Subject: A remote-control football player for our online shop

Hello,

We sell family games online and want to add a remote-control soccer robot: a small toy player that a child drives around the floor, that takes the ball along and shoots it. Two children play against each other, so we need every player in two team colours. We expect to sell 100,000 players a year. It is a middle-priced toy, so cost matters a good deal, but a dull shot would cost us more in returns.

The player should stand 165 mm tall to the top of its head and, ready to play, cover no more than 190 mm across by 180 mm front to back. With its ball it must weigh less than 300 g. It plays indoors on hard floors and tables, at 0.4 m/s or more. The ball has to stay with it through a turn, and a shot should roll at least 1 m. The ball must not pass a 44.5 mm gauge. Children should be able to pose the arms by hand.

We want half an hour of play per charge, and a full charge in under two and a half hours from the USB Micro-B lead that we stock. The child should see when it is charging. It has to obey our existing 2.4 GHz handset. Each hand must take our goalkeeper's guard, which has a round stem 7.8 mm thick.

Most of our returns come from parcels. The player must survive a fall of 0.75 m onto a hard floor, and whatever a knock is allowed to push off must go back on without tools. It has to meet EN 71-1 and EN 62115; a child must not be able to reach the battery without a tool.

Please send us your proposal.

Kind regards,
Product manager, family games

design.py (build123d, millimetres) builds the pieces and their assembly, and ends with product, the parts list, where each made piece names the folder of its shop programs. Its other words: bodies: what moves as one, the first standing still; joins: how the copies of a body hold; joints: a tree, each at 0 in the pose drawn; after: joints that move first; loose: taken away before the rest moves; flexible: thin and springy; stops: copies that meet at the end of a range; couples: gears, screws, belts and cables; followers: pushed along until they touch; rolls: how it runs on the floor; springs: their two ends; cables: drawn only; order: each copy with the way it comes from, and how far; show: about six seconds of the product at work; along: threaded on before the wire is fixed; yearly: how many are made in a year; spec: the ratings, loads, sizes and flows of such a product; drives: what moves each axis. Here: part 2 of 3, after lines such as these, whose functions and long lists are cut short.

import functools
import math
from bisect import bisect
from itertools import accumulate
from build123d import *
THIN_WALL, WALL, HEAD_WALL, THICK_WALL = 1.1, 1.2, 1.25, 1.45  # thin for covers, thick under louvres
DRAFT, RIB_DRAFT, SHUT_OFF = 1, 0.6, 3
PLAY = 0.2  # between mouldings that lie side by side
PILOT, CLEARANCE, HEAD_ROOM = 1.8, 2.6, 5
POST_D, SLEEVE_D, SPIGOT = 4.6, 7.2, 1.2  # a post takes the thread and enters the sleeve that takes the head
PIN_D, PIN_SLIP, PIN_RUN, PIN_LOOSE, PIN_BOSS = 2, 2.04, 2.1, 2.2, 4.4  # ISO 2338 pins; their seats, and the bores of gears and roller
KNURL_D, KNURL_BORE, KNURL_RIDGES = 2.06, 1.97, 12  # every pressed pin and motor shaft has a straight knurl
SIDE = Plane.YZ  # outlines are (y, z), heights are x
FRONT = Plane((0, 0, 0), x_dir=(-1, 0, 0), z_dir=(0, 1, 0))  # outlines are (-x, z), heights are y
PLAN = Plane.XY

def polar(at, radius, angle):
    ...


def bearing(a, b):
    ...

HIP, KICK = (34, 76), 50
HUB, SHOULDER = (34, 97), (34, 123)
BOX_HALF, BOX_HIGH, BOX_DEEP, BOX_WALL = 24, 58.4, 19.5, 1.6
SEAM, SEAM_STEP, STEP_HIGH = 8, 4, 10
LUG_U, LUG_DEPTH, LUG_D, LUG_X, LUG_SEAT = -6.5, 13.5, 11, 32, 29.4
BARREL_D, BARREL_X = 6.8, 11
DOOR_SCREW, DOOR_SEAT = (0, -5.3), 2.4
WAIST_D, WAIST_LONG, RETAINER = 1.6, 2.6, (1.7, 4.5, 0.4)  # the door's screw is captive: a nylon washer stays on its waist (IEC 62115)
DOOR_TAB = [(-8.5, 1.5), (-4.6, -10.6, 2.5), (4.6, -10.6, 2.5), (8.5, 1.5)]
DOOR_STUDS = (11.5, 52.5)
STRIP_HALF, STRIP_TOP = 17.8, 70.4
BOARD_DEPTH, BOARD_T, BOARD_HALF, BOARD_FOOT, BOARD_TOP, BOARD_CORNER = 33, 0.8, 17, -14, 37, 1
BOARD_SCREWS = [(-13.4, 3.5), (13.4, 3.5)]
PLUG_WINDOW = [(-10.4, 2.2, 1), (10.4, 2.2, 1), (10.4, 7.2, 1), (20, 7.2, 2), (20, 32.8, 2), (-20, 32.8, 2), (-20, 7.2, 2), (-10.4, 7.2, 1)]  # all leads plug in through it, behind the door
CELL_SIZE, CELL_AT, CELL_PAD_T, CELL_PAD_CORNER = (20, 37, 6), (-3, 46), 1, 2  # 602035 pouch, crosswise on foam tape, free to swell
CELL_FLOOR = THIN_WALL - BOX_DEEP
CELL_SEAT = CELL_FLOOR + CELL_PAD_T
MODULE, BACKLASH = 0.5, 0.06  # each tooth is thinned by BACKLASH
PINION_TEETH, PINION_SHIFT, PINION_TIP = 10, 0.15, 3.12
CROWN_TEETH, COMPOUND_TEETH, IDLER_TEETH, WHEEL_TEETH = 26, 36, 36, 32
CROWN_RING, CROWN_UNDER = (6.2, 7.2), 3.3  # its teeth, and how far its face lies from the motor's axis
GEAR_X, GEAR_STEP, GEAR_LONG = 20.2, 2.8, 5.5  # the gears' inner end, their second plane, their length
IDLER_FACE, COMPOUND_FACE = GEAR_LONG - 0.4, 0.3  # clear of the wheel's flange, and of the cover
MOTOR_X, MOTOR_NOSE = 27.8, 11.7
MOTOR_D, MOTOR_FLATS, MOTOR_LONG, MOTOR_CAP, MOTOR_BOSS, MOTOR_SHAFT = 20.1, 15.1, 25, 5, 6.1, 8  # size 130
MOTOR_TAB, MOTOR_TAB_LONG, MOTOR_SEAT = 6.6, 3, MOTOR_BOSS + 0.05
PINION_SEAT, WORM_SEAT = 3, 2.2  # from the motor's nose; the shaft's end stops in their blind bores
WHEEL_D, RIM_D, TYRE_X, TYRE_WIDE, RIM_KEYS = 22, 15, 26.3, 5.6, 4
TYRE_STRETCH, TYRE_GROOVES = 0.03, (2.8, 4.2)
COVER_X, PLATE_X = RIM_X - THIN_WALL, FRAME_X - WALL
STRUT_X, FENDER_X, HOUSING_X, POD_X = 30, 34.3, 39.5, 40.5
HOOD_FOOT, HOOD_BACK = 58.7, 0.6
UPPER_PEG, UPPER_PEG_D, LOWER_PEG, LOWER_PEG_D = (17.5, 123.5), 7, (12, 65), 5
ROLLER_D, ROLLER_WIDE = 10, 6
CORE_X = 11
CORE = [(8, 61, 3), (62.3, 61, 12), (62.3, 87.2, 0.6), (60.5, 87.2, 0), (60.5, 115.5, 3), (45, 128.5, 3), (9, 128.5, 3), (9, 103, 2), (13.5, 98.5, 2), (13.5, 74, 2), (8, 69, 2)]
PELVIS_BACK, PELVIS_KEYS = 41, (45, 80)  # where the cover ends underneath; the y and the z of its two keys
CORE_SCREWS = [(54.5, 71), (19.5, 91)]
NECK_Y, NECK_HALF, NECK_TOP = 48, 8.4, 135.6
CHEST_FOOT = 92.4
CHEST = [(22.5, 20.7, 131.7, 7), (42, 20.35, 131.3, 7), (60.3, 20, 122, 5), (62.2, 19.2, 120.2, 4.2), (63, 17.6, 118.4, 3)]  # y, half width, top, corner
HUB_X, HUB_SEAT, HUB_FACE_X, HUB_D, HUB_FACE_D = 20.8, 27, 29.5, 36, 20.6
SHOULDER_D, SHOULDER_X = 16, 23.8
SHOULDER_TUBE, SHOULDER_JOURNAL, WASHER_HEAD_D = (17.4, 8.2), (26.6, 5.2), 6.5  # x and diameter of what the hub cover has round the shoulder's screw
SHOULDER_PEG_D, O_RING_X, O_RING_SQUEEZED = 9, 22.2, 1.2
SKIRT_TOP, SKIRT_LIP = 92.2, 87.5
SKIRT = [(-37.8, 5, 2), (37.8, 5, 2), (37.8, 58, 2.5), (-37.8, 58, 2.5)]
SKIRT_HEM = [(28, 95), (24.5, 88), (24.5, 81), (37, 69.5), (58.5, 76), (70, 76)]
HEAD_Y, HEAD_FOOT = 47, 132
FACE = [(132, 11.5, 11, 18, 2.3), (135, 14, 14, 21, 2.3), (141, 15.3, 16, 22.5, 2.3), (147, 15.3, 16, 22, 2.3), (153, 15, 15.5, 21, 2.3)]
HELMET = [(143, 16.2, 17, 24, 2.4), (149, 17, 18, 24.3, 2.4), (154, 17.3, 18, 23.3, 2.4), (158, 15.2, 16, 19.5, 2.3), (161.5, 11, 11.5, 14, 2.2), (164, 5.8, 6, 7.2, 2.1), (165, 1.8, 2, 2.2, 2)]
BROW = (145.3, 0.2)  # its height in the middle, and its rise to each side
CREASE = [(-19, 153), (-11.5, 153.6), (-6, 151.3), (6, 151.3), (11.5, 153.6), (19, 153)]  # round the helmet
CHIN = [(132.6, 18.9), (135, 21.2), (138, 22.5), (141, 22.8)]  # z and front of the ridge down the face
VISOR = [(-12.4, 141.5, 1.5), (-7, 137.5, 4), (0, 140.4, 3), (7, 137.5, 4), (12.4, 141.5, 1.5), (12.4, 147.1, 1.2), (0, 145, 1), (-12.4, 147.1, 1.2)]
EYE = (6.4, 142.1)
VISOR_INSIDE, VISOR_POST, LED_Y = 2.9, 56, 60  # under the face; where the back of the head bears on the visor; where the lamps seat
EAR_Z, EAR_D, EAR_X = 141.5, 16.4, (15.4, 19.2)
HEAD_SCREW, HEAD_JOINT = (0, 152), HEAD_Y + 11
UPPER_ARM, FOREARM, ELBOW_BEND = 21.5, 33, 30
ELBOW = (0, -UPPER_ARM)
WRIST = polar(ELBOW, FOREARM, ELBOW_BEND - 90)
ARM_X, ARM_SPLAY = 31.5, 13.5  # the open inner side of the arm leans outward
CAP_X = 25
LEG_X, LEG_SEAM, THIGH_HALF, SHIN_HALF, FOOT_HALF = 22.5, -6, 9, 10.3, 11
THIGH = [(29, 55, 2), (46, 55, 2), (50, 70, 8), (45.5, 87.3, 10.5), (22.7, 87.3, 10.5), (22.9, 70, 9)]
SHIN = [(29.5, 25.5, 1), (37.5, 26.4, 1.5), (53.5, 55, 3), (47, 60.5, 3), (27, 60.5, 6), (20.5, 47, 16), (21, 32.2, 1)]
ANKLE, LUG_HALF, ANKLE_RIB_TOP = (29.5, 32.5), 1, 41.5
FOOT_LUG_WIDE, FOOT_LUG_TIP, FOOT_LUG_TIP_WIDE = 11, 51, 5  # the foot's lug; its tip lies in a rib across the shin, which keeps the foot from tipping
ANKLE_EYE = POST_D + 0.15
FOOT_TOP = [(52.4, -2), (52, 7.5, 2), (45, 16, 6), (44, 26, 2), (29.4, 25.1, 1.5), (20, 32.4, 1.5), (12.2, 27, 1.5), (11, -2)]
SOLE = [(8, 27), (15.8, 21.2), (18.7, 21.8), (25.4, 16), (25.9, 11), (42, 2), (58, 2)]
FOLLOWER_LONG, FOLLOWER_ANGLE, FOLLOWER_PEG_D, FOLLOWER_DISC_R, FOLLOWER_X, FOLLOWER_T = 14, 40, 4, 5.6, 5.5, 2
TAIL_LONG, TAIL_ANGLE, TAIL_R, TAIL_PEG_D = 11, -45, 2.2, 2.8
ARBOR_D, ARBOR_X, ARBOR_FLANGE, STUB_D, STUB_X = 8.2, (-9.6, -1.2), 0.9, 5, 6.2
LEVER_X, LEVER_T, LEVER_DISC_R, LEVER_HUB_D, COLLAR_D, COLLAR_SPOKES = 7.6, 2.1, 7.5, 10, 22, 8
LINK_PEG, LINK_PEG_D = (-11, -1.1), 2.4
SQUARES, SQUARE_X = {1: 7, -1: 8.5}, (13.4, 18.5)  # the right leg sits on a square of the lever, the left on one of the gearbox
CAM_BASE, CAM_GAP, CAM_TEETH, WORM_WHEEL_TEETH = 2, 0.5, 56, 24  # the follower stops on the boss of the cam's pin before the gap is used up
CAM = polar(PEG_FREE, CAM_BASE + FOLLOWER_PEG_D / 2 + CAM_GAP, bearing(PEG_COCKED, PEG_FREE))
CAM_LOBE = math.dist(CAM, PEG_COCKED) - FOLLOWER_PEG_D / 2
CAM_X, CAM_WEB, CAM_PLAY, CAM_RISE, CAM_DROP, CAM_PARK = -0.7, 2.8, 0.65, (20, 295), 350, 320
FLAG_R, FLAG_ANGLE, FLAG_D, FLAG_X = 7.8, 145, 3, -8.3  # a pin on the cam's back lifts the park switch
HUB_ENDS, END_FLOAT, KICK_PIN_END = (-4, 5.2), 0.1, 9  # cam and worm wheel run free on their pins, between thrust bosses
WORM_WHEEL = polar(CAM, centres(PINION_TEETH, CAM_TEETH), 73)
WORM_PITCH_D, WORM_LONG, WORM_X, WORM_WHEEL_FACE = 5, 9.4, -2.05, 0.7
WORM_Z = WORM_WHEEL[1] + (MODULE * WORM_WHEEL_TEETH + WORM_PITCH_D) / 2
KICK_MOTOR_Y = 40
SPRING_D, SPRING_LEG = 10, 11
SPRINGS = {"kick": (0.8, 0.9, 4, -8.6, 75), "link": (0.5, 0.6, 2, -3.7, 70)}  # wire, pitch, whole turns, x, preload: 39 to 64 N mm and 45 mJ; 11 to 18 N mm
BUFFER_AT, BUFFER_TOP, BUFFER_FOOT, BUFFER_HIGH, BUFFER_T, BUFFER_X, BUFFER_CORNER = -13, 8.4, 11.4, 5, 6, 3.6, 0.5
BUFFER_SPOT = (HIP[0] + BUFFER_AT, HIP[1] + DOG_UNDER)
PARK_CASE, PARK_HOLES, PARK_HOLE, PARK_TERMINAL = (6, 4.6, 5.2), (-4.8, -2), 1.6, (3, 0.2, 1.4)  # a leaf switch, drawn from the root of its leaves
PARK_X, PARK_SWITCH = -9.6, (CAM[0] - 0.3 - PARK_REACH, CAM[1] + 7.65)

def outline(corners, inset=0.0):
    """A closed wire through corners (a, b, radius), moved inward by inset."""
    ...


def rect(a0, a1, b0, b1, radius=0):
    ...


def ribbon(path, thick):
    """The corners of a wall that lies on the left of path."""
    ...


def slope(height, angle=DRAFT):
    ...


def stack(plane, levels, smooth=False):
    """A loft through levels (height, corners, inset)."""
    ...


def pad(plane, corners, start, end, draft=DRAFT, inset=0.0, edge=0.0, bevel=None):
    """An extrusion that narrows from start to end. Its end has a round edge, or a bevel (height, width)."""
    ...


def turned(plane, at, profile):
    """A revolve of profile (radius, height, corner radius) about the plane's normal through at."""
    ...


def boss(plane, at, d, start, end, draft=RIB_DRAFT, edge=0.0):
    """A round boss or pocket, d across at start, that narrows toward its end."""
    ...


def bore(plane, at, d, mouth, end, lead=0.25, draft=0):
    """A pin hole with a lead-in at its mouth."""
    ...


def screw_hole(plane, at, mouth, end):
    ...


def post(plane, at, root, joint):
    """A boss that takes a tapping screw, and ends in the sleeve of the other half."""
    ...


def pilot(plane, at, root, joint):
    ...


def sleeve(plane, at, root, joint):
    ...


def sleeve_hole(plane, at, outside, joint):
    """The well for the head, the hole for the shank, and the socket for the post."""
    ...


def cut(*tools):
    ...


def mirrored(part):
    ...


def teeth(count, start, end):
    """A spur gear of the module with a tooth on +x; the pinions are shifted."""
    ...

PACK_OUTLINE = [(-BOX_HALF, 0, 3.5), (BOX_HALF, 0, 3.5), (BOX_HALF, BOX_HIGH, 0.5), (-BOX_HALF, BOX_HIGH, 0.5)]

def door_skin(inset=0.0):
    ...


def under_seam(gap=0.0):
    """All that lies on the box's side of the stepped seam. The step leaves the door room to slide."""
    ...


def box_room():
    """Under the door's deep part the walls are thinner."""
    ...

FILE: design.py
def make_battery_box():
    barrel = (LUG_U, -LUG_DEPTH)
    (wide, long, _), (x, u) = CELL_SIZE, CELL_AT
    with BuildPart() as box:
        add([pad(PLAN, PACK_OUTLINE, -SEAM, -BOX_DEEP), door_skin() & under_seam()])
        add([pad(PLAN, DOOR_TAB, -SEAM, -17.5), pad(PLAN, DOOR_TAB, -SEAM, -SEAM_STEP)])
        for side in (1, -1):
            add([turned(SIDE, barrel, [(0, side * (BARREL_X - 0.2)), (BARREL_D / 2, side * BARREL_X, 0.5), (BARREL_D / 2, side * PLATE_X), (0, side * PLATE_X)]),
                 *(pad(PLAN, rect(side * 12.5, side * 21, LUG_U, 1), -LUG_DEPTH, -LUG_DEPTH + way * 1.2) for way in (1, -1))])
        add(pad(PLAN, rect(-20, 20, BOX_HIGH - 1, BOX_HIGH + 0.12), CELL_FLOOR, -SEAM, draft=RIB_DRAFT))  # the wall over the tongue leans the other way
        add([*(pad(PLAN, rect(side * 11, side * 20, BOX_HIGH - 1, 63.5, 1), CELL_FLOOR, -BOX_DEEP) for side in (1, -1)), *(boss(PLAN, at, POST_D + 0.4, -BOX_DEEP + 0.5, -BOARD_DEPTH) for at in BOARD_SCREWS)])
        cut(pad(PLAN, rect(-8, 8, BOX_HIGH - 3, BOX_HIGH + 1), -SEAM + 0.1, CELL_FLOOR + 1.5, draft=SHUT_OFF))  # airs the cell, under the hood
        cut(box_room(), *(pad(PLAN, rect(side * 9.5, side * 15.5, BOX_HIGH - 3, BOX_HIGH + 1), -SEAM + 0.1, -SEAM - 0.35) for side in (1, -1)))  # the door's tabs dip into these as it tilts
        fences = [*(rect(x + at - 2.5, x + at + 2.5, u - wide / 2 - 1.9, u - wide / 2 - 0.7) for at in (-11, 8)), rect(x + long / 2 + 0.7, x + long / 2 + 1.9, u - wide / 2 + 1, u - 5)]
        add([pad(PLAN, corners, -BOX_DEEP + 1, -15) for corners in fences])  # round the cell
        cut(*(screw_hole(SIDE, barrel, side * PLATE_X, side * (BARREL_X + 1.3)) for side in (1, -1)),
            *(screw_hole(PLAN, at, -BOARD_DEPTH, -BOX_DEEP) for at in BOARD_SCREWS), screw_hole(PLAN, DOOR_SCREW, -SEAM_STEP, -11),
            pad(PLAN, [(-6.6, -0.2, 0.6), (-3.7, -9.3, 1.4), (3.7, -9.3, 1.4), (6.6, -0.2, 0.6)], -18, -12.2), tab_core(), plug_window(),
            boss(PLAN, DOOR_SCREW, RETAINER[1] + 0.3, -SEAM_STEP + 0.1, -SEAM_STEP - RETAINER[2] - 0.1, draft=2))
    return box.part


def plug_window():
    return pad(PLAN, PLUG_WINDOW, CELL_FLOOR + 0.1, -BOX_DEEP - 0.1, draft=SHUT_OFF)


def tab_core():
    return pad(PLAN, [(-6.7, -0.1, 0.6), (-4.6, -6.6, 0.5), (-2.3, -6.6, 0.5), (-2.3, -3.1, 1), (2.3, -3.1, 1), (2.3, -6.6, 0.5), (4.6, -6.6, 0.5), (6.7, -0.1, 0.6)], -SEAM_STEP + 0.1, -11)


def door_tabs():
    return [pad(PLAN, rect(side * 10, side * 15, BOX_HIGH - 1, BOX_HIGH + 2.4, 0.6), -SEAM + 0.1, -SEAM + 1.6) for side in (1, -1)]


def make_battery_door():
    with BuildPart() as door:
        add([door_skin(), pad(PLAN, DOOR_TAB, -SEAM_STEP, 0, draft=2, edge=0.5)])
        add([boss(PLAN, (side * 22, u), 3, -5.5 if u > STEP_HIGH + 3 else -4.5, -0.3, draft=3, edge=1) for side in (1, -1) for u in DOOR_STUDS])
        add([boss(PLAN, (side * 22, u), 1.3, -1, 0.3, draft=3, edge=0.4) for side in (1, -1) for u in DOOR_STUDS])
        cut(door_skin(THIN_WALL), under_seam(0.1), pad(PLAN, rect(-6, 6, -1.1, 3, 1), -SEAM_STEP, -THIN_WALL))
        add([*door_tabs(), *(pad(PLAN, rect(side * 21.3, side * 22.6, 17, 24), -3.5, -SEAM - 1.5) for side in (1, -1))])  # tabs under the hood, lips in the box
        add([pad(PLAN, rect(side * 21.25, side * 24, 16.9, 24.1), -2, 0.1 - SEAM) & door_skin(0.5) for side in (1, -1)])
        add([pad(PLAN, rect(CELL_AT[0] + at - 0.6, CELL_AT[0] + at + 0.6, CELL_AT[1] - 4, CELL_AT[1] + 4, 0.4), -0.5, CELL_SEAT + CELL_SIZE[2] + 1, draft=RIB_DRAFT, edge=0.3) for at in (-11, 8)])  # they keep the cell between its fences
        cut(boss(PLAN, DOOR_SCREW, 6, 0.1, -DOOR_SEAT, draft=2), bore(PLAN, DOOR_SCREW, CLEARANCE, -5, 0, lead=0))
    return door.part


def strip_skin(inset=0.0):
    corners = [(-STRIP_HALF, HOOD_FOOT + 0.1, 1.5), (STRIP_HALF, HOOD_FOOT + 0.1, 1.5), (STRIP_HALF, STRIP_TOP - 0.9, 1.5), (0, STRIP_TOP + 0.3, 150), (-STRIP_HALF, STRIP_TOP - 0.9, 1.5)]
    return pad(PLAN, corners, -4.2 - inset, 1 - inset, inset=inset, edge=0 if inset else 0.8)


def make_hood_strip():
    """Its two ears lie behind the hood's wall."""
    with BuildPart() as strip:
        add([strip_skin(), pad(PLAN, rect(-STRIP_HALF - 2, STRIP_HALF + 2, 61.8, 68, 0.6), -4.2, -2.75)])
        cut(strip_skin(THIN_WALL))
    return strip.part


# ================================================================ torso
def core_skin(inset=0.0):
    """Half of the gearbox, which is also pelvis and neck."""
    body = pad(SIDE, CORE, -inset, CORE_X - inset, inset=inset, edge=0 if inset else 0.5)
    if inset:
        return body + neck_round(NECK_HALF - inset, 118, NECK_TOP + 1, -inset)
    return body + neck_round(NECK_HALF, 119, NECK_TOP - 0.5) + neck_round(NECK_HALF + 1.6, NECK_TOP - 1.7, NECK_TOP)


def neck_round(half, foot, top, start=0.0):
    body = pad(PLAN, [(start, NECK_Y - half), (half, NECK_Y - half + 0.3, half * 0.6), (half, NECK_Y + half - 0.3, half * 0.6), (start, NECK_Y + half)], foot - 1, top + 1, draft=0)
    return body & pad(FRONT, [(3, foot - 0.03), (-half - 1, foot + 0.15), (-half - 1, top - 0.15), (3, top + 0.03)], 0, 100, draft=0)


def core_notches():
    """One for the wires, two for air, two for the keys of the pelvis cover, and one behind it to grease the cam through."""
    y, z = PELVIS_KEYS
    spots = [([(7, 100.5), (15, 100.5), (15, 124), (23, 124), (23, 130), (7, 130)], 7.5), (rect(58, 63, 96, 113), 7), (rect(12, 16, 77, 96), 7),
             (rect(y - 1, y + 1, 59, 63.5), 4.3), (rect(59.8, 64, z - 1, z + 1), 4.3), (rect(49.5, 64, 59, 75.5), 8)]
    return [pad(SIDE, corners, -1, deep, draft=SHUT_OFF, inset=-0.1) for corners, deep in spots]


def core_windows():
    """They save weight and air the kick motor, under the chest."""
    spots = [rect(25.5, 31.8, 102.5, 117.5, 1.5), rect(15.6, 22.4, 102.5, 118, 1.5), rect(50.5, 58, 94.5, 101, 1.5),
             [(43, 109.5, 1.5), (57, 109.5, 1.5), (57, 114.8, 1.5), (45.5, 124, 1.5), (43, 124, 1)], rect(38, 44.5, 95, 106.5, 1.5)]
    return [pad(SIDE, corners, CORE_X - WALL - 0.1, CORE_X + 0.1, draft=SHUT_OFF) for corners in spots]


def kick_motor_plane():
    return Plane((WORM_X, KICK_MOTOR_Y, WORM_Z), x_dir=(0, 0, 1), z_dir=(0, 1, 0))


def spring_legs(name):
    """Where the wire leaves the coil, as angles: first the leg on the gearbox or on the lever's peg, then the leg on the follower's tail."""
    lean = lambda peg, reach: math.degrees(math.acos((SPRING_D + SPRINGS[name][0] + peg) / 2 / reach))
    return 180 if name == "kick" else bearing((0, 0), LINK_PEG) % 360 - lean(LINK_PEG_D, math.hypot(*LINK_PEG)), TAIL_ANGLE + lean(TAIL_PEG_D, TAIL_LONG)


def hip_collar():
    """A spoked ring that the thigh leans on when the foot is pushed sideways."""
    wall, face = CORE_X - 1, SQUARE_X[0] - PLAY
    ring = boss(SIDE, HIP, COLLAR_D, wall, face) - boss(SIDE, HIP, COLLAR_D - 2 * WALL - 0.1, face, wall)
    spoke = lambda angle: [polar(polar(HIP, along, angle), across, angle + 90) for along, across, _ in rect(4, COLLAR_D / 2 - 0.6, -0.55, 0.55)]
    return [ring, boss(SIDE, HIP, LEVER_HUB_D + 3, wall, face), *(pad(SIDE, spoke(360 * k / COLLAR_SPOKES), wall, face, draft=RIB_DRAFT) for k in range(COLLAR_SPOKES))]


def buffer_outline():
    return [(-BUFFER_FOOT / 2, -BUFFER_HIGH, BUFFER_CORNER), (BUFFER_FOOT / 2, -BUFFER_HIGH, BUFFER_CORNER), (BUFFER_TOP / 2, 0, BUFFER_CORNER), (-BUFFER_TOP / 2, 0, BUFFER_CORNER)]


def kick_stop():
    """The dovetail that holds the buffer, on two legs. Its floor runs on across the gearbox as the anchor of the kick spring."""
    wall, (y, z), (wire, _, _, leg_x, _) = CORE_X - 1, BUFFER_SPOT, SPRINGS["kick"]
    floor, anchor = z - BUFFER_HIGH, HIP[0] - (SPRING_D + wire) / 2
    jaws = [(y - BUFFER_FOOT / 2 - 1.7, floor - 1.6), (anchor, floor - 1.6), (anchor - 1.5, floor + 2.6), (y - BUFFER_FOOT / 2 - 0.5, floor + 2.6)]
    seat = pad(SIDE, [(y + a, z + b, r) for a, b, r in buffer_outline()], BUFFER_X - 0.1, wall, draft=RIB_DRAFT, inset=-0.07)
    return [pad(SIDE, jaws, wall, BUFFER_X, draft=RIB_DRAFT) - seat, *(pad(SIDE, rect(y + at - 0.6, y + at + 0.6, CORE[0][1] + 0.6, floor - 1), wall, BUFFER_X + 0.2, draft=RIB_DRAFT) for at in (-3.5, 3.5)),
            pad(SIDE, rect(anchor - 7, anchor, floor - 1.6, floor - 0.3, 0.4), wall, ARBOR_X[0] + PLAY, draft=RIB_DRAFT, inset=-slope(wall - leg_x, RIB_DRAFT))]


def shoulder_post():
    """Takes the shoulder's screw. The hub cover's tube stands on its four gussets; ribs tie it to the hub's post and to the frame's peg."""
    wall, (y, z) = CORE_X - 1, SHOULDER
    ribs = [(rect(y - 0.7, y + 0.7, z - 4.4, z + 4.4), SHOULDER_TUBE[0]), (rect(y - 4.4, y + 4.4, z - 0.7, z + 0.7), SHOULDER_TUBE[0]),
            (rect(y - 0.55, y + 0.55, HUB[1] + 1.5, z), 14), (rect(UPPER_PEG[0] + 3, y, z - 0.55, z + 0.55), 14)]
    return [post(SIDE, SHOULDER, wall, SHOULDER_TUBE[0] + 0.3), *(pad(SIDE, corners, wall, end, draft=RIB_DRAFT) for corners, end in ribs)]


def gearbox_half(side):
    """The right half holds the whole kick drive, with both springs wound; the left one is its lid."""
    wall = CORE_X - 1
    joint, thrust = side * WORM_X, abs(HUB_ENDS[side > 0]) + END_FLOAT  # the motor's axis and the gears' ends, seen from this half
    with BuildPart() as box:
        add([core_skin(), *hip_collar(), *shoulder_post()])
        add([boss(SIDE, UPPER_PEG, UPPER_PEG_D + 0.35, wall, 28.6, edge=0.6), boss(SIDE, LOWER_PEG, LOWER_PEG_D + 0.1, wall, COVER_X - 0.2, edge=0.5), boss(SIDE, HUB, POST_D + 0.3, wall, 18.7)])
        add([pad(SIDE, rect(26, 58, z, z + 1.3, 0.4), wall, CORE_X + 1.6) for z in (SKIRT_TOP - THIN_WALL - 1.4, SKIRT_TOP + 0.1)])  # rails for the skirt
        cut(core_skin(WALL), *core_notches(), *core_windows())
        add([pad(SIDE, rect(y, y + 1.55, WORM_Z - 5, WORM_Z + 5), wall, joint + 0.05, draft=RIB_DRAFT) for y in (KICK_MOTOR_Y + 0.05, KICK_MOTOR_Y - MOTOR_LONG - 1.6)])
        add([boss(SIDE, at, PIN_BOSS, wall, thrust) for at in (CAM, WORM_WHEEL)])
        cut(bore(Plane((joint, 0, WORM_Z), z_dir=(0, 1, 0)), (0, 0), MOTOR_SEAT, KICK_MOTOR_Y - MOTOR_LONG - 2, KICK_MOTOR_Y + 2, lead=0))
        if side > 0:
            (y, z), switch = PARK_SWITCH, PARK_X + PARK_CASE[2]
            add([*(post(SIDE, at, wall, 0) for at in CORE_SCREWS), *kick_stop(), pad(SIDE, rect(y - 6.1, y - 0.7, z - 1.1, z + 1.1, 1), wall, switch, draft=RIB_DRAFT),
                 *(boss(SIDE, (y + at, z), PARK_HOLE - 0.08, switch + 0.5, switch - 3, draft=0, edge=0.3) for at in PARK_HOLES),
                 *(pad(SIDE, rect(y, y + 1.2, WORM_Z - 5, WORM_Z + 5), wall, WORM_X + MOTOR_FLATS / 2 + 0.05) for y in (23, 34))])
            cut(*(pilot(SIDE, at, CORE_X - 1.2, 0) for at in CORE_SCREWS), bore(SIDE, HIP, LEVER_HUB_D + 0.2, CORE_X - WALL, SQUARE_X[0]))
        else:
            add([*(sleeve(SIDE, at, wall, 0) for at in CORE_SCREWS), turned(SIDE, HIP, [(STUB_D / 2, wall), (STUB_D / 2 - 0.03, STUB_X + 0.8), (STUB_D / 2 - 0.8, STUB_X)]),
                 boss(SIDE, (BUFFER_SPOT[0] - 3, BUFFER_SPOT[1] - 3), 2.6, wall, PLAY - BUFFER_X),  # keeps the buffer in its dovetail
                 pad(SIDE, square(HIP, side), wall, SQUARE_X[1], draft=RIB_DRAFT, edge=0.3)])
            cut(*(sleeve_hole(SIDE, at, CORE_X + 1, 0) for at in CORE_SCREWS), screw_hole(SIDE, HIP, SQUARE_X[1], 8.5))
        cut(*(bore(SIDE, at, PIN_SLIP, thrust, KICK_PIN_END if side > 0 else 7.8, lead=0.4) for at in (CAM, WORM_WHEEL)), screw_hole(SIDE, HUB, 18.7, CORE_X),
            pilot(SIDE, SHOULDER, CORE_X, SHOULDER_TUBE[0] + 0.3), boss(SIDE, UPPER_PEG, 4.9, CORE_X - WALL - 0.1, 27), boss(SIDE, LOWER_PEG, 2.3, COVER_X, CORE_X))
    return box.part


def make_gearbox_right():
    return gearbox_half(1)


def make_gearbox_left():
    return mirrored(gearbox_half(-1))


def make_pelvis_cover():
    """The curved front of the pelvis. Two T-shaped keys are caught between the gearbox halves."""
    (_, foot, _), (front, _, r), (_, top, _) = CORE[:3]
    y, z = PELVIS_KEYS
    band = [(PELVIS_BACK, foot - 1.35, 0.5), (front + 1.35, foot - 1.35, r + 1.35), (front + 1.35, top, 0.5), (front + 0.05, top), (front + 0.05, foot - 0.05, r + 0.05), (PELVIS_BACK, foot - 0.05)]
    keys = [rect(y - 0.8, y + 0.8, foot - 1, foot + 2), rect(y - 2.5, y + 2.5, foot + WALL + 0.15, foot + 2.8), rect(front - 2, front + 1, z - 0.8, z + 0.8), rect(front - 2.8, front - WALL - 0.15, z - 2.5, z + 2.5)]
    with BuildPart() as cover:
        for side in (1, -1):
            add([pad(SIDE, band, 0, side * CORE_X, draft=RIB_DRAFT), *(pad(SIDE, key, 0, side * 4, draft=RIB_DRAFT) for key in keys)])
    return cover.part


def square(at, side, play=0.0):
    half = SQUARES[side] / 2 + play
    return rect(at[0] - half, at[0] + half, at[1] - half, at[1] + half, 0.6)


def chest_skin(inset=0.0):
    depth = [-1, 0, 0.45, 0.8, 1]  # how far each row moves back in the room inside
    return stack(FRONT, [(y - inset * abs(back), [(-half, 80), (half, 80), (half, top, r), (-half, top, r)], inset) for (y, half, top, r), back in zip(CHEST, depth)])


def neck_slot():
    half = NECK_HALF + 0.25
    return pad(PLAN, [(-half - 0.4, 15), (half + 0.4, 15), (half, NECK_Y + half, half * 0.6), (-half, NECK_Y + half, half * 0.6)], 116, 140, draft=0)


def chest_holes():
    """For the hub cover's boss and tube, and a window behind it that saves weight."""
    ends = CHEST[0][1] + 1, CORE_X + 6
    window = [(26, 101.5, 1.5), (40, 101.5, 1.5), (40, 96, 1.5), (48.5, 96, 1.5), (45, 107.5, 4), (34, 112.5, 6), (26, 109, 2)]
    return [boss(SIDE, HUB, POST_D + 0.7, *ends), boss(SIDE, SHOULDER, SHOULDER_TUBE[1] + 0.35, *ends), pad(SIDE, window, *ends, draft=SHUT_OFF)]


def make_chest():
    with BuildPart() as chest:
        add(chest_skin())
        cut(chest_skin(THIN_WALL), neck_slot(), pad(SIDE, [(15, 70), (70, 70), (70, CHEST_FOOT + 0.5), (15, CHEST_FOOT - 0.1)], -30, 30, draft=0))
        cut(*chest_holes(), *(hole.mirror(Plane.YZ) for hole in chest_holes()))
    return chest.part


def skirt_skin(inset=0.0):
    return pad(PLAN, SKIRT, 66, SKIRT_TOP - inset, draft=4, inset=inset, bevel=(3 - inset * 0.6, 2.2))


def skirt_tongue(inset=0.0):
    return pad(PLAN, rect(-19, 19, 50, 63.6, 2.5), SKIRT_LIP - inset, SKIRT_TOP - inset, draft=2, inset=inset)


def under_skirt():
    """What is cut from below: the hem of the wings, and the arch over the legs."""
    hem = pad(SIDE, [*SKIRT_HEM, (70, 50), (0, 50), (0, 95)], -50, 50, draft=0)
    arch = pad(FRONT, [(-35.2, 60), (35.2, 60), (33, SKIRT_LIP, 4), (-33, SKIRT_LIP, 4)], 52, 72, draft=0)
    return [hem, arch]


def skirt_slot():
    return pad(PLAN, rect(-CORE_X - PLAY, CORE_X + PLAY, 10, 60.7), SKIRT_LIP - 1, SKIRT_TOP, inset=-0.1)


def make_skirt():
    with BuildPart() as skirt:
        add([skirt_skin(), skirt_tongue()])
        cut(skirt_skin(THIN_WALL), skirt_tongue(THIN_WALL), *under_skirt())
        add([pad(PLAN, rect(side * 13.5, side * 17, 59.4, 61.3, 0.4), SKIRT_TOP - 0.5, SKIRT_TOP + 2.4) for side in (1, -1)])  # lips behind the chest's front
        cut(skirt_slot())
    return skirt.part


def hub_skin(inset=0.0):
    foot = HUB_X - inset
    return turned(SIDE, (0, 0), [(HUB_D / 2 - inset, foot), (HUB_D / 2 - 0.1 - inset, HUB_X + 2.8 - inset * 0.6, 1), (HUB_FACE_D / 2 - inset * 0.3, HUB_FACE_X - inset, 1)])


def make_hub_cover():
    """The round cover on each side of the waist; drawn about the hub. The shoulder's screw clamps its ring, tube and journal to the gearbox."""
    ring, (foot, tube), (end, journal) = (0, SHOULDER[1] - HUB[1]), SHOULDER_TUBE, SHOULDER_JOURNAL
    with BuildPart() as cover:
        add([hub_skin(), boss(SIDE, ring, SHOULDER_D, HUB_X, SHOULDER_X, draft=3, edge=0.8), pad(SIDE, rect(-6.5, 6.5, 15, 22), HUB_X, HUB_X + 2.6)])
        add(pad(SIDE, [(-4.5, 9.2, 1), (4.5, 9.2, 1), (6.5, 15, 1), (-6.5, 15, 1)], HUB_X + 2, HUB_FACE_X + 1, draft=3) & hub_skin(-1.2))  # the raised flap
        cut(hub_skin(THIN_WALL), pad(SIDE, rect(-25, 25, -25, CHEST_FOOT - HUB[1] + 0.2), HUB_FACE_X + 1, HUB_X - 1), boss(SIDE, ring, 12.8, SHOULDER_X + 0.1, O_RING_X, draft=2))
        add([boss(SIDE, (0, 0), 8.3, HUB_FACE_X - 1, HUB_SEAT - 1.4), boss(SIDE, (0, 0), POST_D + 0.5, HUB_SEAT - 1, 18.7, edge=0.3),
             boss(SIDE, ring, tube, HUB_X + 1, foot, edge=0.4), boss(SIDE, ring, journal + 0.05, HUB_X + 1, end, edge=0.2)])
        cut(boss(SIDE, (0, 0), 6.2, HUB_FACE_X + 0.1, HUB_SEAT, draft=2), boss(SIDE, (0, 0), CLEARANCE + 0.15, 18, HUB_FACE_X),
            bore(SIDE, ring, POST_D + 0.15, foot, foot + 0.3 + SPIGOT, lead=0.3), boss(SIDE, ring, CLEARANCE + 0.1, foot, end + 0.1),
            *(boss(SIDE, polar((0, 0), 14, angle), 1.8, HUB_FACE_X + 2, depth, draft=2) for angle, depth in ((-3, 26.2), (183, 26.2), (50, 26.2), (130, 26.2))))
    return cover.part


def make_shoulder_peg():
    """Turns on the journal under the screw's head, which sets the squeeze of the O-ring. The arm is cemented on afterwards, up to the flange."""
    r, (seat_at, journal), flange, top = SHOULDER_PEG_D / 2, SHOULDER_JOURNAL, O_RING_X + O_RING_SQUEEZED, CAP_X + 5.5
    with BuildPart() as peg:
        add(turned(PLAN, (0, 0), [(r, O_RING_X + PLAY), (r, flange), (r + 1.45, flange), (r + 1.45, CAP_X), (r - 0.03, CAP_X), (r - 0.03, CAP_X + 2.8), (r - 0.07, top - 0.4), (r - 0.2, top)]))
        cut(bore(PLAN, (0, 0), journal + 0.25, O_RING_X + PLAY, seat_at + 0.1, draft=RIB_DRAFT), boss(PLAN, (0, 0), WASHER_HEAD_D + 0.4, top + 0.1, seat_at))
    return peg.part


# ================================================================ head
def half_section(z, half, deep, fullness, way, past):
    """Half of a rounded outline at height z, on the front (way 1) or back of the head's parting."""
    lean = slope(deep, 2)
    turns = [k * math.pi / 200 for k in range(201)]
    rise = [abs(math.sin(t)) ** (2 / fullness) if 0 < k < 200 else 0 for k, t in enumerate(turns)]
    fine = [Vector((half - lean * r) * math.copysign(abs(math.cos(t)) ** (2 / fullness), math.cos(t)), HEAD_Y + way * ((deep + past) * r - past), z) for t, r in zip(turns, rise)]
    run = [0, *accumulate((b - a).length for a, b in zip(fine, fine[1:]))]
    spots = [(bisect(run, s := run[-1] * k / 10) - 1, s) for k in range(1, 10)]
    points = [fine[0], *(fine[i] + (fine[i + 1] - fine[i]) * ((s - run[i]) / (run[i + 1] - run[i])) for i, s in spots), fine[-1]]
    ends = [Vector(-lean, sign * way * deep, 0).normalized() * (run[-1] / 10) for sign in (1, -1)]
    return Wire([Edge.make_spline(points, ends, parameters=list(range(11)), scale=False), Edge.make_line(fine[-1], fine[0])])


@functools.cache
def head_loft(name, way, inset=0.0):
    rows = {"face": FACE, "helmet": HELMET}[name]
    if inset and name == "helmet":
        rows = [(z - inset * k / 4, *rest) for k, (z, *rest) in enumerate(rows[:-1]) for k in [max(k - 1, 0)]]
    elif inset > 1:  # the jaw slants, so its room starts higher
        rows = [(rows[0][0] + 0.35, *rows[0][1:]), *rows[1:]]
    return Solid.make_loft([half_section(z, half - inset, (front if way > 0 else back) - inset, n, way, inset / 3) for z, half, back, front, n in rows])


def head_skin(way, inset=0.0):
    middle, rise = BROW
    far = HEAD_Y + way * 30
    brow = pad(FRONT, [(-25, middle + 25 * rise), (0, middle), (25, middle + 25 * rise), (25, 175), (-25, 175)], HEAD_Y - way * 2, far, inset=inset - 0.4)
    chin = pad(FRONT, rect(-25, 25, HEAD_FOOT + 0.1, 175), HEAD_Y - way * 2, far, inset=inset, draft=RIB_DRAFT)
    return (head_loft("face", way, inset) & chin) + (head_loft("helmet", way, inset) & brow)


def head_openings():
    half = NECK_HALF + 0.15
    neck = pad(PLAN, [(-half - 0.1, HEAD_Y, 0), (-half + 0.1, NECK_Y - half, half * 0.55), (half - 0.1, NECK_Y - half, half * 0.55), (half + 0.1, HEAD_Y, 0), (half - 0.1, NECK_Y + half, half * 0.55), (-half + 0.1, NECK_Y + half, half * 0.55)], 130, 134.2, draft=0)
    ears = [turned(SIDE, (HEAD_Y, EAR_Z), [(0, side * 12), (2.6, side * 12), (2.6, side * (EAR_X[0] - 0.3)), (EAR_D / 2 + 0.2, side * (EAR_X[0] - 0.05)), (EAR_D / 2 + 0.2, side * 22), (0, side * 22)]) for side in (1, -1)]
    return [neck, *ears]


def visor_window():
    return pad(FRONT, VISOR, HEAD_Y + 6, HEAD_Y + 30, draft=RIB_DRAFT)


def make_head_front():
    with BuildPart() as head:
        add([head_skin(1), stack(PLAN, [(z, [(-4, HEAD_Y + front - 1.1), (0, HEAD_Y + front - 3), (4, HEAD_Y + front - 1.1), (0, HEAD_Y + front + 0.25)], 0) for z, front in CHIN])])
        cut(pad(FRONT, ribbon(CREASE, 1.6), HEAD_Y + 26, HEAD_Y + 3, draft=RIB_DRAFT) - head_loft("helmet", 1, 0.3))
        cut(head_skin(1, HEAD_WALL), *head_openings(), visor_window(), pad(FRONT, rect(-16, 16, 141.4, 146.9), HEAD_Y + 30, HEAD_Y + 11.3, draft=RIB_DRAFT, inset=-0.2) - pad(SIDE, rect(40, 80, 130, 160), -11.5, 11.5, draft=0))
        cut(*(pad(PLAN, [(side * 4, 55, 1), (side * 8, 55, 1), (side * 9, 70, 1), (side * 3.4, 70, 1)], 170, 158.6, draft=0) - head_loft("helmet", 1, 0.35) for side in (1, -1)))  # vents
        add(post(FRONT, HEAD_SCREW, HEAD_Y + 24, HEAD_JOINT) & head_loft("helmet", 1, 0.5))
        cut(pilot(FRONT, HEAD_SCREW, HEAD_Y + 22, HEAD_JOINT))
    return head.part


def make_head_back():
    with BuildPart() as head:
        add(head_skin(-1))
        cut(head_skin(-1, HEAD_WALL), *head_openings())
        tube = sleeve(FRONT, HEAD_SCREW, HEAD_Y - 19, HEAD_JOINT)
        add([tube - (boss(FRONT, HEAD_SCREW, 12, HEAD_Y - 20, HEAD_Y - 10) - head_loft("helmet", -1, 0.5)), boss(FRONT, (0, EYE[1]), 2.8, HEAD_Y - 15.2, VISOR_POST - 0.05)])
        cut(sleeve_hole(FRONT, HEAD_SCREW, HEAD_Y - 20, HEAD_JOINT))
    return head.part


def visor_flange():
    return pad(FRONT, rect(-12, 12, 136.9, 147.6, 2), HEAD_Y + 9, HEAD_Y + 30, draft=RIB_DRAFT)


def make_visor():
    """Goggles; the domes of the two lamps are their lenses."""
    flange = head_loft("face", 1, HEAD_WALL + 0.2)
    with BuildPart() as visor:
        add([head_loft("face", 1, 0.5) & pad(FRONT, VISOR, HEAD_Y + 9, HEAD_Y + 30, draft=RIB_DRAFT, inset=0.22), flange & visor_flange()])
        cut(head_loft("face", 1, VISOR_INSIDE))
        add([boss(FRONT, (0, EYE[1]), 3.4, HEAD_Y + 20.5, VISOR_POST), *(boss(FRONT, (side * EYE[0], EYE[1]), 7.4, HEAD_Y + 21, LED_Y + 1) & head_loft("face", 1, HEAD_WALL + 0.3) for side in (1, -1))])
        cut(*(turned(FRONT, (side * EYE[0], EYE[1]), [(3.1, LED_Y - 5), (3.1, LED_Y + 1), (2.53, LED_Y + 1), (2.63, LED_Y + 11)]) for side in (1, -1)))
    return visor.part


def make_ear_cap():
    inner, outer = EAR_X
    with BuildPart() as ear:
        add(turned(PLAN, (0, 0), [(0, 11.7), (4, 11.8, 0.3), (4, 13, 0.3), (2.45, 13.05), (2.45, inner), (EAR_D / 2, inner + 0.12, 0.4), (EAR_D / 2, outer - 1.5, 0.8), (EAR_D / 2 - 2, outer - 0.3, 2), (0, outer)]))
        cut(boss(PLAN, (0, 0), 2.6, 11, outer - 1.8, draft=DRAFT))
    return ear.part


# ================================================================ arms
def arm_x(z):
    """The inner edge of the arm at height z under the shoulder."""
    return ARM_X - z * math.tan(math.radians(ARM_SPLAY))


def trough(side, corners, deep, round_by, inset=0.0):
    """A body with a round back that stands out along x from the leaning plane side; corners are (y, z)."""
    flat = [(*tuple(side.to_local_coords(Axis((0, y, z), (1, 0, 0)).intersect(side)))[:2], r) for y, z, r in corners]
    rows = [(0, 0), (0.25, 0.04), (0.5, 0.12), (0.72, 0.3), (0.9, 0.62), (1, 1)]
    return Solid.make_loft([Pos(rise * (deep - inset + 0.5) - 0.5 - inset * (1 - rise), 0, 0) * (side * outline(flat, inset + share * max(round_by - inset * 0.7, 1))) for rise, share in rows])


def arm_plane():
    return Plane((ARM_X, 0, 0), x_dir=(0, 1, 0), z_dir=(1, 0, slope(1, ARM_SPLAY)))


def finger_plane():
    """The inside of the fingers, which curl toward the body."""
    tip = forearm_at(FOREARM + 18.5, 0)
    return Plane((arm_x(tip[1]) + 0.6, *tip), x_dir=(0, *polar((0, 0), 1, ELBOW_BEND)), z_dir=(1, *polar((0, 0), 0.5, ELBOW_BEND - 90)))


def forearm_at(along, across, *radius):
    return (*polar(polar(ELBOW, along, ELBOW_BEND - 90), across, ELBOW_BEND), *radius)


def shoulder_cap(inset=0.0):
    rows = [(CAP_X - inset, 8.8, 8.5, -8.6, 7), (33 - inset * 0.4, 8.6, 8.3, -8.4, 7), (41 - inset * 0.7, 8.2, 0.8, -8.2, 4.5), (45.5 - inset, 5.6, -3.7, -8, 2)]
    return stack(SIDE, [(x, [(-half, foot, 1), (half, foot, 1), (half, top, r), (-half, top, r)], inset) for x, half, top, foot, r in rows])


def arm_skin(inset=0.0):
    upper = trough(arm_plane(), rect(-6.5, 6.5, -UPPER_ARM - 2, -3, 4.5), 11, 3.8, inset)
    fore = trough(arm_plane(), [forearm_at(-3, -6.2, 4.8), forearm_at(FOREARM + 9, -9.8, 8.6), forearm_at(FOREARM + 9, 9.8, 8.6), forearm_at(-3, 6.2, 4.8)], 12, 4, inset)
    barrel = boss(SIDE, ELBOW, 12 - 2 * inset, 33 - inset, 51.3 - inset, draft=DRAFT, edge=0 if inset else 1.4)
    return [upper, fore, barrel]

def inside_arm(gap=0.0):
    """All that lies on the body's side of the arm's inner edge."""
    edge = [(CAP_X, 30), (CAP_X, 1), (29, -8.7), (arm_x(-9), -9), (arm_x(-90), -90)]
    return pad(FRONT, [(0, 30), *((-x - gap, z) for x, z in edge), (0, -90)], -60, 80, draft=0)


def finger_outline():
    return [forearm_at(*c) for c in rect(FOREARM + 5, FOREARM + 18.5, -7.5, 3.5, 3.5)]


def fingers():
    """The four fingers are one paddle; the thumb stands beside it."""
    thumb = [forearm_at(FOREARM + 1.5, 4.5, 2.3), forearm_at(FOREARM + 12, 10.8, 2.4), forearm_at(FOREARM + 9.2, 15.4, 2.4), forearm_at(FOREARM - 1.3, 9.1, 2.3)]
    return [trough(finger_plane(), finger_outline(), 3.4, 1.8), trough(arm_plane(), thumb, 4.2, 1.7)]


@functools.cache
def make_arm_right():
    """One moulding from shoulder cap to fingers. The split tube in the palm holds the goalkeeper's guard."""
    x = arm_x(WRIST[1])
    with BuildPart() as arm:
        add([shoulder_cap(), *arm_skin(), *fingers(), boss(SIDE, WRIST, 9.6, x + 8, x + 14, draft=4, edge=0.7)])
        cut(shoulder_cap(WALL), *arm_skin(WALL), pad(SIDE, rect(-5.3, 5.3, -11, -6), CAP_X, 34))
        ring = boss(SIDE, WRIST, 20.3, x + 12, x - 4, draft=DRAFT) - boss(SIDE, WRIST, 15.8, x - 5, x + 13, draft=1.5)  # round the palm
        add([ring & arm_skin(0.6)[1], ring & pad(SIDE, finger_outline(), x - 4, x + 10.5, inset=-0.35)])
        add(pad(SIDE, rect(-7, 7, 7.2 - UPPER_ARM, 8.4 - UPPER_ARM), 47, 33, draft=RIB_DRAFT) & arm_skin(0.6)[0])  # the rib over the elbow
        cut(inside_arm())
        hub = boss(SIDE, (0, 0), SHOULDER_PEG_D + 2.85, 46, CAP_X, draft=DRAFT)
        add(hub - (boss(SIDE, (0, 0), 14, 34, 47) - shoulder_cap(0.6)))
        add([boss(SIDE, WRIST, 10.7, x + 13, x - 2, draft=DRAFT) - (boss(SIDE, WRIST, 12, x + 6, x + 14) - arm_skin(0.6)[1])])
        grip = SHOULDER_PEG_D / 2
        cut(turned(SIDE, (0, 0), [(grip + 0.12, CAP_X), (grip + 0.03, CAP_X + 0.4), (grip - 0.27, 46)]) & shoulder_cap(WALL), boss(SIDE, WRIST, 7.8, x - 2.1, x + 11.5, draft=DRAFT),
            pad(SIDE, [forearm_at(*c) for c in rect(FOREARM - 5.6, FOREARM + 5.6, -0.8, 0.8)], x - 3, x + 3.5),
            boss(SIDE, forearm_at(FOREARM - 6.6, 0), 2.2, x + 14, x + 8))
    return arm.part


def make_arm_left():
    return mirrored(make_arm_right())


# ================================================================ legs, drawn standing, about the middle of the leg
def leg_skin(way, inset=0.0):
    """The deep outer shell (way 1) or the shallow inner one."""
    start = LEG_SEAM - way * inset
    face = [(y - (3.5 if y > 50 else 1.8 if y > 35 else -0.4), z, r) for y, z, r in SHIN]
    thigh = pad(SIDE, THIGH, start, way * (THIGH_HALF - inset), inset=inset, edge=0 if inset else 1.5)
    return thigh + stack(SIDE, [(start, SHIN, inset), (way * (SHIN_HALF - 3.3 - inset * 0.4), SHIN, inset + (0.25 if way > 0 else 0.05)), (way * (SHIN_HALF - inset), face, inset + 0.6)])


def leg_slots():
    """For the foot's lug, and at the seam of the thigh."""
    half = FOOT_LUG_WIDE / 2 + 0.4
    return [pad(SIDE, rect(ANKLE[0] - half, ANKLE[0] + half, 22, ANKLE[1]), LEG_SEAM - 1, LUG_HALF, draft=SHUT_OFF, inset=-0.25), pad(SIDE, rect(45, 52, 62, 69), LEG_SEAM - 1, LEG_SEAM + 1, draft=SHUT_OFF)]


def shin_rib():
    """Runs from wall to wall. Its notch, with round corners, takes the kick from the tip of the foot's lug."""
    mouth, radius, half = -LUG_HALF - 1.5, 1, FOOT_LUG_TIP_WIDE / 2
    floor = LUG_HALF + radius
    flank = [(mouth - 1, half + slope(floor - mouth + 1, 2), 0), (floor, half, radius)]
    notch = [(x, ANKLE[0] + way * across, r) for way in (1, -1) for x, across, r in flank[::way]]
    rib = pad(SIDE, rect(0, 60, FOOT_LUG_TIP - WALL / 2, FOOT_LUG_TIP + WALL / 2), SHIN_HALF - 1, mouth, draft=RIB_DRAFT) & leg_skin(1, WALL / 2)
    return rib - pad(PLAN, notch, FOOT_LUG_TIP - 2, FOOT_LUG_TIP + 2, draft=0)


@functools.cache
def make_leg_outer_right():
    with BuildPart() as shell:
        add(leg_skin(1))
        cut(leg_skin(1, WALL), *leg_slots())
        add([sleeve(SIDE, HIP, THIGH_HALF - 1, 0), post(SIDE, ANKLE, SHIN_HALF - 1, -LUG_HALF), shin_rib(),
             pad(SIDE, rect(ANKLE[0] - 0.6, ANKLE[0] + 0.6, ANKLE[1], ANKLE_RIB_TOP), SHIN_HALF - 1, LUG_HALF, draft=RIB_DRAFT)])  # the lug lies against this rib
        cut(sleeve_hole(SIDE, HIP, THIGH_HALF + 1, 0), pilot(SIDE, ANKLE, SHIN_HALF + 1, -LUG_HALF))
    return shell.part


def make_leg_outer_left():
    return mirrored(make_leg_outer_right())


def leg_inner(side):
    """Its square socket takes the lever's square, or on the left the gearbox's."""
    mouth, floor = SQUARE_X[0] - LEG_X, SQUARE_X[1] - LEG_X
    with BuildPart() as shell:
        add(leg_skin(-1))
        cut(leg_skin(-1, THIN_WALL))
        socket = boss(SIDE, HIP, SQUARES[side] * math.sqrt(2) + 2.4, 1 - THIGH_HALF, floor + WALL) if side > 0 else pad(SIDE, square(HIP, side), 1 - THIGH_HALF, floor + WALL, inset=-1.5)
        add([socket, post(SIDE, HIP, floor + 1, 0), sleeve(SIDE, ANKLE, 1 - SHIN_HALF, -LUG_HALF)])
        cut(pad(SIDE, square(HIP, side, 0.12), mouth - 0.1, floor, draft=RIB_DRAFT), boss(SIDE, HIP, CLEARANCE + 0.1, 2, floor - 1), sleeve_hole(SIDE, ANKLE, -SHIN_HALF - 1, -LUG_HALF))
    return shell.part


def make_leg_inner_right():
    return leg_inner(1)


def make_leg_inner_left():
    return mirrored(leg_inner(-1))


def foot_skin(inset=0.0):
    flanks = pad(FRONT, [(-FOOT_HALF, -3), (FOOT_HALF, -3), (FOOT_HALF - 0.6, 35), (0.6 - FOOT_HALF, 35)], 0, 60, draft=0, inset=inset)
    boot = pad(SIDE, FOOT_TOP, -15, 15, draft=0, inset=inset) & flanks
    return boot if inset else boot.solid().fillet(0.9, [e for e in boot.edges() if abs(e.center().X) > 5 and e.center().Z > 0])


def under_sole(gap=0.0):
    return pad(SIDE, [*((y, z + gap) for y, z in SOLE), (SOLE[-1][0], -30), (SOLE[0][0], -30)], -60, 60, draft=0)


def toe_arch():
    return pad(FRONT, [(-9.4, 0), (9.4, 0), (8.8, 4.6, 2.5), (-8.8, 4.6, 2.5)], 48, 56, draft=0)


def make_foot():
    """A scoop, open below. Its lug has an eye for the ankle's post and a tip for the notch above it."""
    y, z = ANKLE
    flank = [(FOOT_LUG_WIDE / 2, 24.5, 0), (FOOT_LUG_WIDE / 2 - 0.2, z + 2.5, 5), (FOOT_LUG_TIP_WIDE / 2, FOOT_LUG_TIP - 2, 3), (FOOT_LUG_TIP_WIDE / 2 - 0.07, FOOT_LUG_TIP + 2, 1)]
    with BuildPart() as foot:
        add(foot_skin())
        cut(foot_skin(THIN_WALL))
        add((pad(PLAN, rect(-0.7, 0.7, 10, 56), 32, 0, draft=RIB_DRAFT) & foot_skin(WALL / 2)) - pad(SIDE, [(8, 31), (30, 19), (40, 12), (58, 12), (58, -5), (8, -5)], -2, 2, draft=0))
        cut(under_sole(), toe_arch())
        lug = pad(SIDE, [(y + way * half, height, r) for way in (1, -1) for half, height, r in flank[::way]], -2, 2, draft=0)
        add((lug & pad(PLAN, rect(-LUG_HALF - 0.05, LUG_HALF + 0.05, 20, 40), 24, FOOT_LUG_TIP + 3, draft=RIB_DRAFT)) - foot_skin(WALL / 2))
        cut(bore(SIDE, ANKLE, ANKLE_EYE, -3, 3, lead=0))
    return foot.part


# ================================================================ wheel drives: each gear turns about z
def web(count, face, floor, hub=4.6):
    """The recess between a gear's hub and its rim."""
    return boss(PLAN, (0, 0), MODULE * (count - 2.5) - 2.4, face, floor, draft=SHUT_OFF) - boss(PLAN, (0, 0), hub, floor, face, draft=SHUT_OFF)


def make_motor_pinion():
    deep = MOTOR_SHAFT - PINION_SEAT
    with BuildPart() as pinion:
        add(teeth(PINION_TEETH, 0, deep + 0.9))
        cut(bore(PLAN, (0, 0), KNURL_BORE, 0, deep, lead=0.1))
    return pinion.part


def crown_tooth(radius):
    """The section of a crown tooth at this radius: the rack that the pinion would roll on there."""
    pitch, pressure = MODULE * PINION_TEETH / 2, math.radians(20)
    rolling = radius * PINION_TEETH / CROWN_TEETH
    angle = math.acos(pitch * math.cos(pressure) / rolling)
    pinion = 2 * rolling * ((math.pi * MODULE / 2 + 2 * PINION_SHIFT * math.tan(pressure)) / (2 * pitch) + math.tan(pressure) - pressure - math.tan(angle) + angle)
    half = lambda under: (2 * math.pi * rolling / PINION_TEETH - pinion - BACKLASH) / 2 + (under - rolling) * math.tan(angle)
    axis = MOTOR_X - GEAR_X
    return Wire.make_polygon([(math.sqrt(radius**2 - 0.2), way * min(half(under), 0.72), axis - under) for way, under in ((1, CROWN_UNDER + 0.1), (1, 2.15), (-1, 2.15), (-1, CROWN_UNDER + 0.1))])


def make_crown_gear():
    with BuildPart() as gear:
        add([teeth(PINION_TEETH, 0, GEAR_STEP + 0.2), boss(PLAN, (0, 0), 2 * CROWN_RING[1] + 0.1, GEAR_STEP + 0.2, MOTOR_X - GEAR_X - CROWN_UNDER, draft=0), boss(PLAN, (0, 0), 4.2, 4, GEAR_LONG)])
        with PolarLocations(0, CROWN_TEETH):
            add(Solid.make_loft([crown_tooth(r) for r in CROWN_RING], ruled=True))
        cut(bore(PLAN, (0, 0), PIN_RUN, -1, GEAR_LONG + 1, lead=0))
    return gear.part


def make_compound_gear():
    with BuildPart() as gear:
        add([teeth(COMPOUND_TEETH, COMPOUND_FACE, GEAR_STEP - 0.2), teeth(PINION_TEETH, GEAR_STEP - 0.2, GEAR_LONG), boss(PLAN, (0, 0), 4, 1, 0)])
        cut(web(COMPOUND_TEETH, COMPOUND_FACE, GEAR_STEP - 1.4), bore(PLAN, (0, 0), PIN_RUN, -1, GEAR_LONG + 1, lead=0))
    return gear.part


def make_idler_gear():
    with BuildPart() as gear:
        add([boss(PLAN, (0, 0), 3.8, 0, GEAR_LONG, draft=0), teeth(IDLER_TEETH, GEAR_STEP + 0.3, IDLER_FACE)])
        cut(web(IDLER_TEETH, IDLER_FACE, GEAR_STEP + 1.4), bore(PLAN, (0, 0), PIN_RUN, -1, GEAR_LONG + 1, lead=0))
    return gear.part


def rim_keys(start, end):
    return [boss(PLAN, polar((0, 0), RIM_D / 2, 360 * k / RIM_KEYS), 1.6, start, end, draft=0) for k in range(RIM_KEYS)]


def rim(d, start):
    return turned(PLAN, (0, 0), [(d / 2, start), (d / 2, start + 3), (d / 2 - 0.1, start + TYRE_WIDE)])


def make_wheel():
    """Gear and rim in one; keys on the rim drive the tyre."""
    seat_at, face = TYRE_X - GEAR_X, FENDER_X - WALL - 0.4 - GEAR_X
    with BuildPart() as wheel:
        add([boss(PLAN, (0, 0), 4.4, GEAR_STEP + 0.5, 0), teeth(WHEEL_TEETH, GEAR_STEP + 0.2, GEAR_LONG), boss(PLAN, (0, 0), RIM_D + 1.2, GEAR_LONG, seat_at, draft=0)])
        add(rim(RIM_D, seat_at))
        add(rim_keys(seat_at, seat_at + 3))
        cut(boss(PLAN, (0, 0), RIM_D - 3, seat_at + TYRE_WIDE + 0.1, GEAR_LONG - 0.7))
        add(boss(PLAN, (0, 0), 4.8, 4, face))
        cut(bore(PLAN, (0, 0), PIN_RUN, -1, face + 1, lead=0))
    return wheel.part


def make_tyre():
    """Its bore is drawn as moulded; it is stretched over the rim."""
    with BuildPart() as tyre:
        add(turned(PLAN, (0, 0), [(0, 0), (WHEEL_D / 2, 0, 0.7), (WHEEL_D / 2, TYRE_WIDE, 0.7), (0, TYRE_WIDE)]))
        cut(rim(RIM_D * (1 - TYRE_STRETCH), 0), *rim_keys(-1, 3.1))
        cut(*(Solid.revolve(Face(Plane.XZ * outline([(WHEEL_D / 2 - 0.3, z), (WHEEL_D / 2 + 0.1, z - 0.45), (WHEEL_D / 2 + 0.1, z + 0.45)])), 360, Axis.Z) for z in TYRE_GROOVES))
    return tyre.part


def make_roller():
    half = ROLLER_WIDE / 2
    with BuildPart() as roller:
        add(turned(PLAN, (0, 0), [(ROLLER_D / 2 - 0.7, -half, 0.5), (ROLLER_D / 2 + 0.06, 0, 2.2), (ROLLER_D / 2 - 0.7, half, 0.5)]))
        cut(bore(PLAN, (0, 0), PIN_LOOSE, -half - 1, half + 1, lead=0), *(boss(PLAN, (0, 0), 6.6, way * half, way, draft=4) - boss(PLAN, (0, 0), 4.6, 0, way * 4, draft=2) for way in (1, -1)))
    return roller.part


# ================================================================ kick drive
def make_worm():
    """One start, right-handed; its groove lies on +x at z = 0."""
    lead, r = math.pi * MODULE, WORM_PITCH_D / 2
    root, tip, past = r - 1.2 * MODULE, r + 0.9 * MODULE, r + 1.3 * MODULE
    half = lambda radius: lead / 4 + 0.035 + (radius - r) * math.tan(math.radians(16))
    section = Face(Wire.make_polygon([(root, 0, -half(root)), (past, 0, -half(past)), (past, 0, half(past)), (root, 0, half(root))]))
    groove = Solid.sweep(section, Wire([Edge.make_helix(lead, lead, r)]), is_frenet=True)
    with BuildPart() as worm:
        add(turned(PLAN, (0, 0), [(root - 0.05, 0), (tip, 1.1), (tip, WORM_LONG - 1.1), (root - 0.05, WORM_LONG)]).rotate(Axis.Z, 90))
        for k in range(-1, math.ceil(WORM_LONG / lead) + 1):
            cut(Pos(0, 0, k * lead) * groove)
        cut(bore(PLAN, (0, 0), KNURL_BORE, -1, MOTOR_SHAFT - WORM_SEAT, lead=0))
    return worm.part


def make_worm_wheel():
    first, last = (end - WORM_X for end in HUB_ENDS)
    with BuildPart() as gear:
        add([teeth(WORM_WHEEL_TEETH, -1.2, WORM_WHEEL_FACE), teeth(PINION_TEETH, WORM_WHEEL_FACE, CAM_X + CAM_WEB - CAM_PLAY - WORM_X)])
        add([boss(PLAN, (0, 0), 4.2, -1, first), boss(PLAN, (0, 0), 3.85, 3, last)])
        cut(bore(PLAN, (0, 0), PIN_RUN, first - 1, last + 1, lead=0))
    return gear.part


def cam_radius(angle):
    first, last = CAM_RISE
    return CAM_BASE + (CAM_LOBE - CAM_BASE) * min(max((angle - first) / (last - first), 0), 1)


def make_cam_gear():
    """A snail that has just let the peg fall: the peg lies toward +x, and the cam turns clockwise."""
    first, last = CAM_RISE
    face, (back, front) = FOLLOWER_X - CAM_PLAY - CAM_X, (end - CAM_X for end in HUB_ENDS)
    spiral = lambda start, less: [polar((0, 0), cam_radius(a) - less, a) for a in (start + (last - start) * k / 20 for k in range(21))]
    with BuildPart() as gear:
        add(teeth(CAM_TEETH, 0, CAM_WEB))
        with BuildSketch(PLAN.offset(CAM_WEB)):
            with BuildLine():
                rise = Spline(spiral(first, 0))
                dwell = RadiusArc(rise @ 1, polar((0, 0), CAM_LOBE, CAM_DROP), -CAM_LOBE)
                step = Line(dwell @ 1, polar((0, 0), CAM_BASE, -85))
                RadiusArc(step @ 1, rise @ 0, -CAM_BASE)
            make_face()
        extrude(amount=face - CAM_WEB)
        add([boss(PLAN, (0, 0), 4.6, 0.5, back), boss(PLAN, (0, 0), 3.85, face - 0.5, front)])
        cut(web(CAM_TEETH, 0, CAM_WEB - WALL, hub=5.2))
        add(boss(PLAN, polar((0, 0), FLAG_R, FLAG_ANGLE), FLAG_D + 0.15, CAM_WEB - 1, FLAG_X - CAM_X, edge=0.3))
        with BuildSketch(PLAN.offset(CAM_WEB)):  # cored behind the cam's face
            with BuildLine():
                rise = Spline(spiral(140, 1.5))
                inside = RadiusArc(rise @ 1, polar((0, 0), CAM_LOBE - 1.5, CAM_DROP - 8), 1.5 - CAM_LOBE)
                Line(inside @ 1, polar((0, 0), 3.6, -90))
                RadiusArc(polar((0, 0), 3.6, -90), polar((0, 0), 3.6, 140), 3.6)
                Line(polar((0, 0), 3.6, 140), rise @ 0)
            make_face()
        extrude(amount=face, mode=Mode.SUBTRACT)
        cut(bore(PLAN, (0, 0), PIN_RUN, back - 1, front + 1, lead=0))
    return gear.part
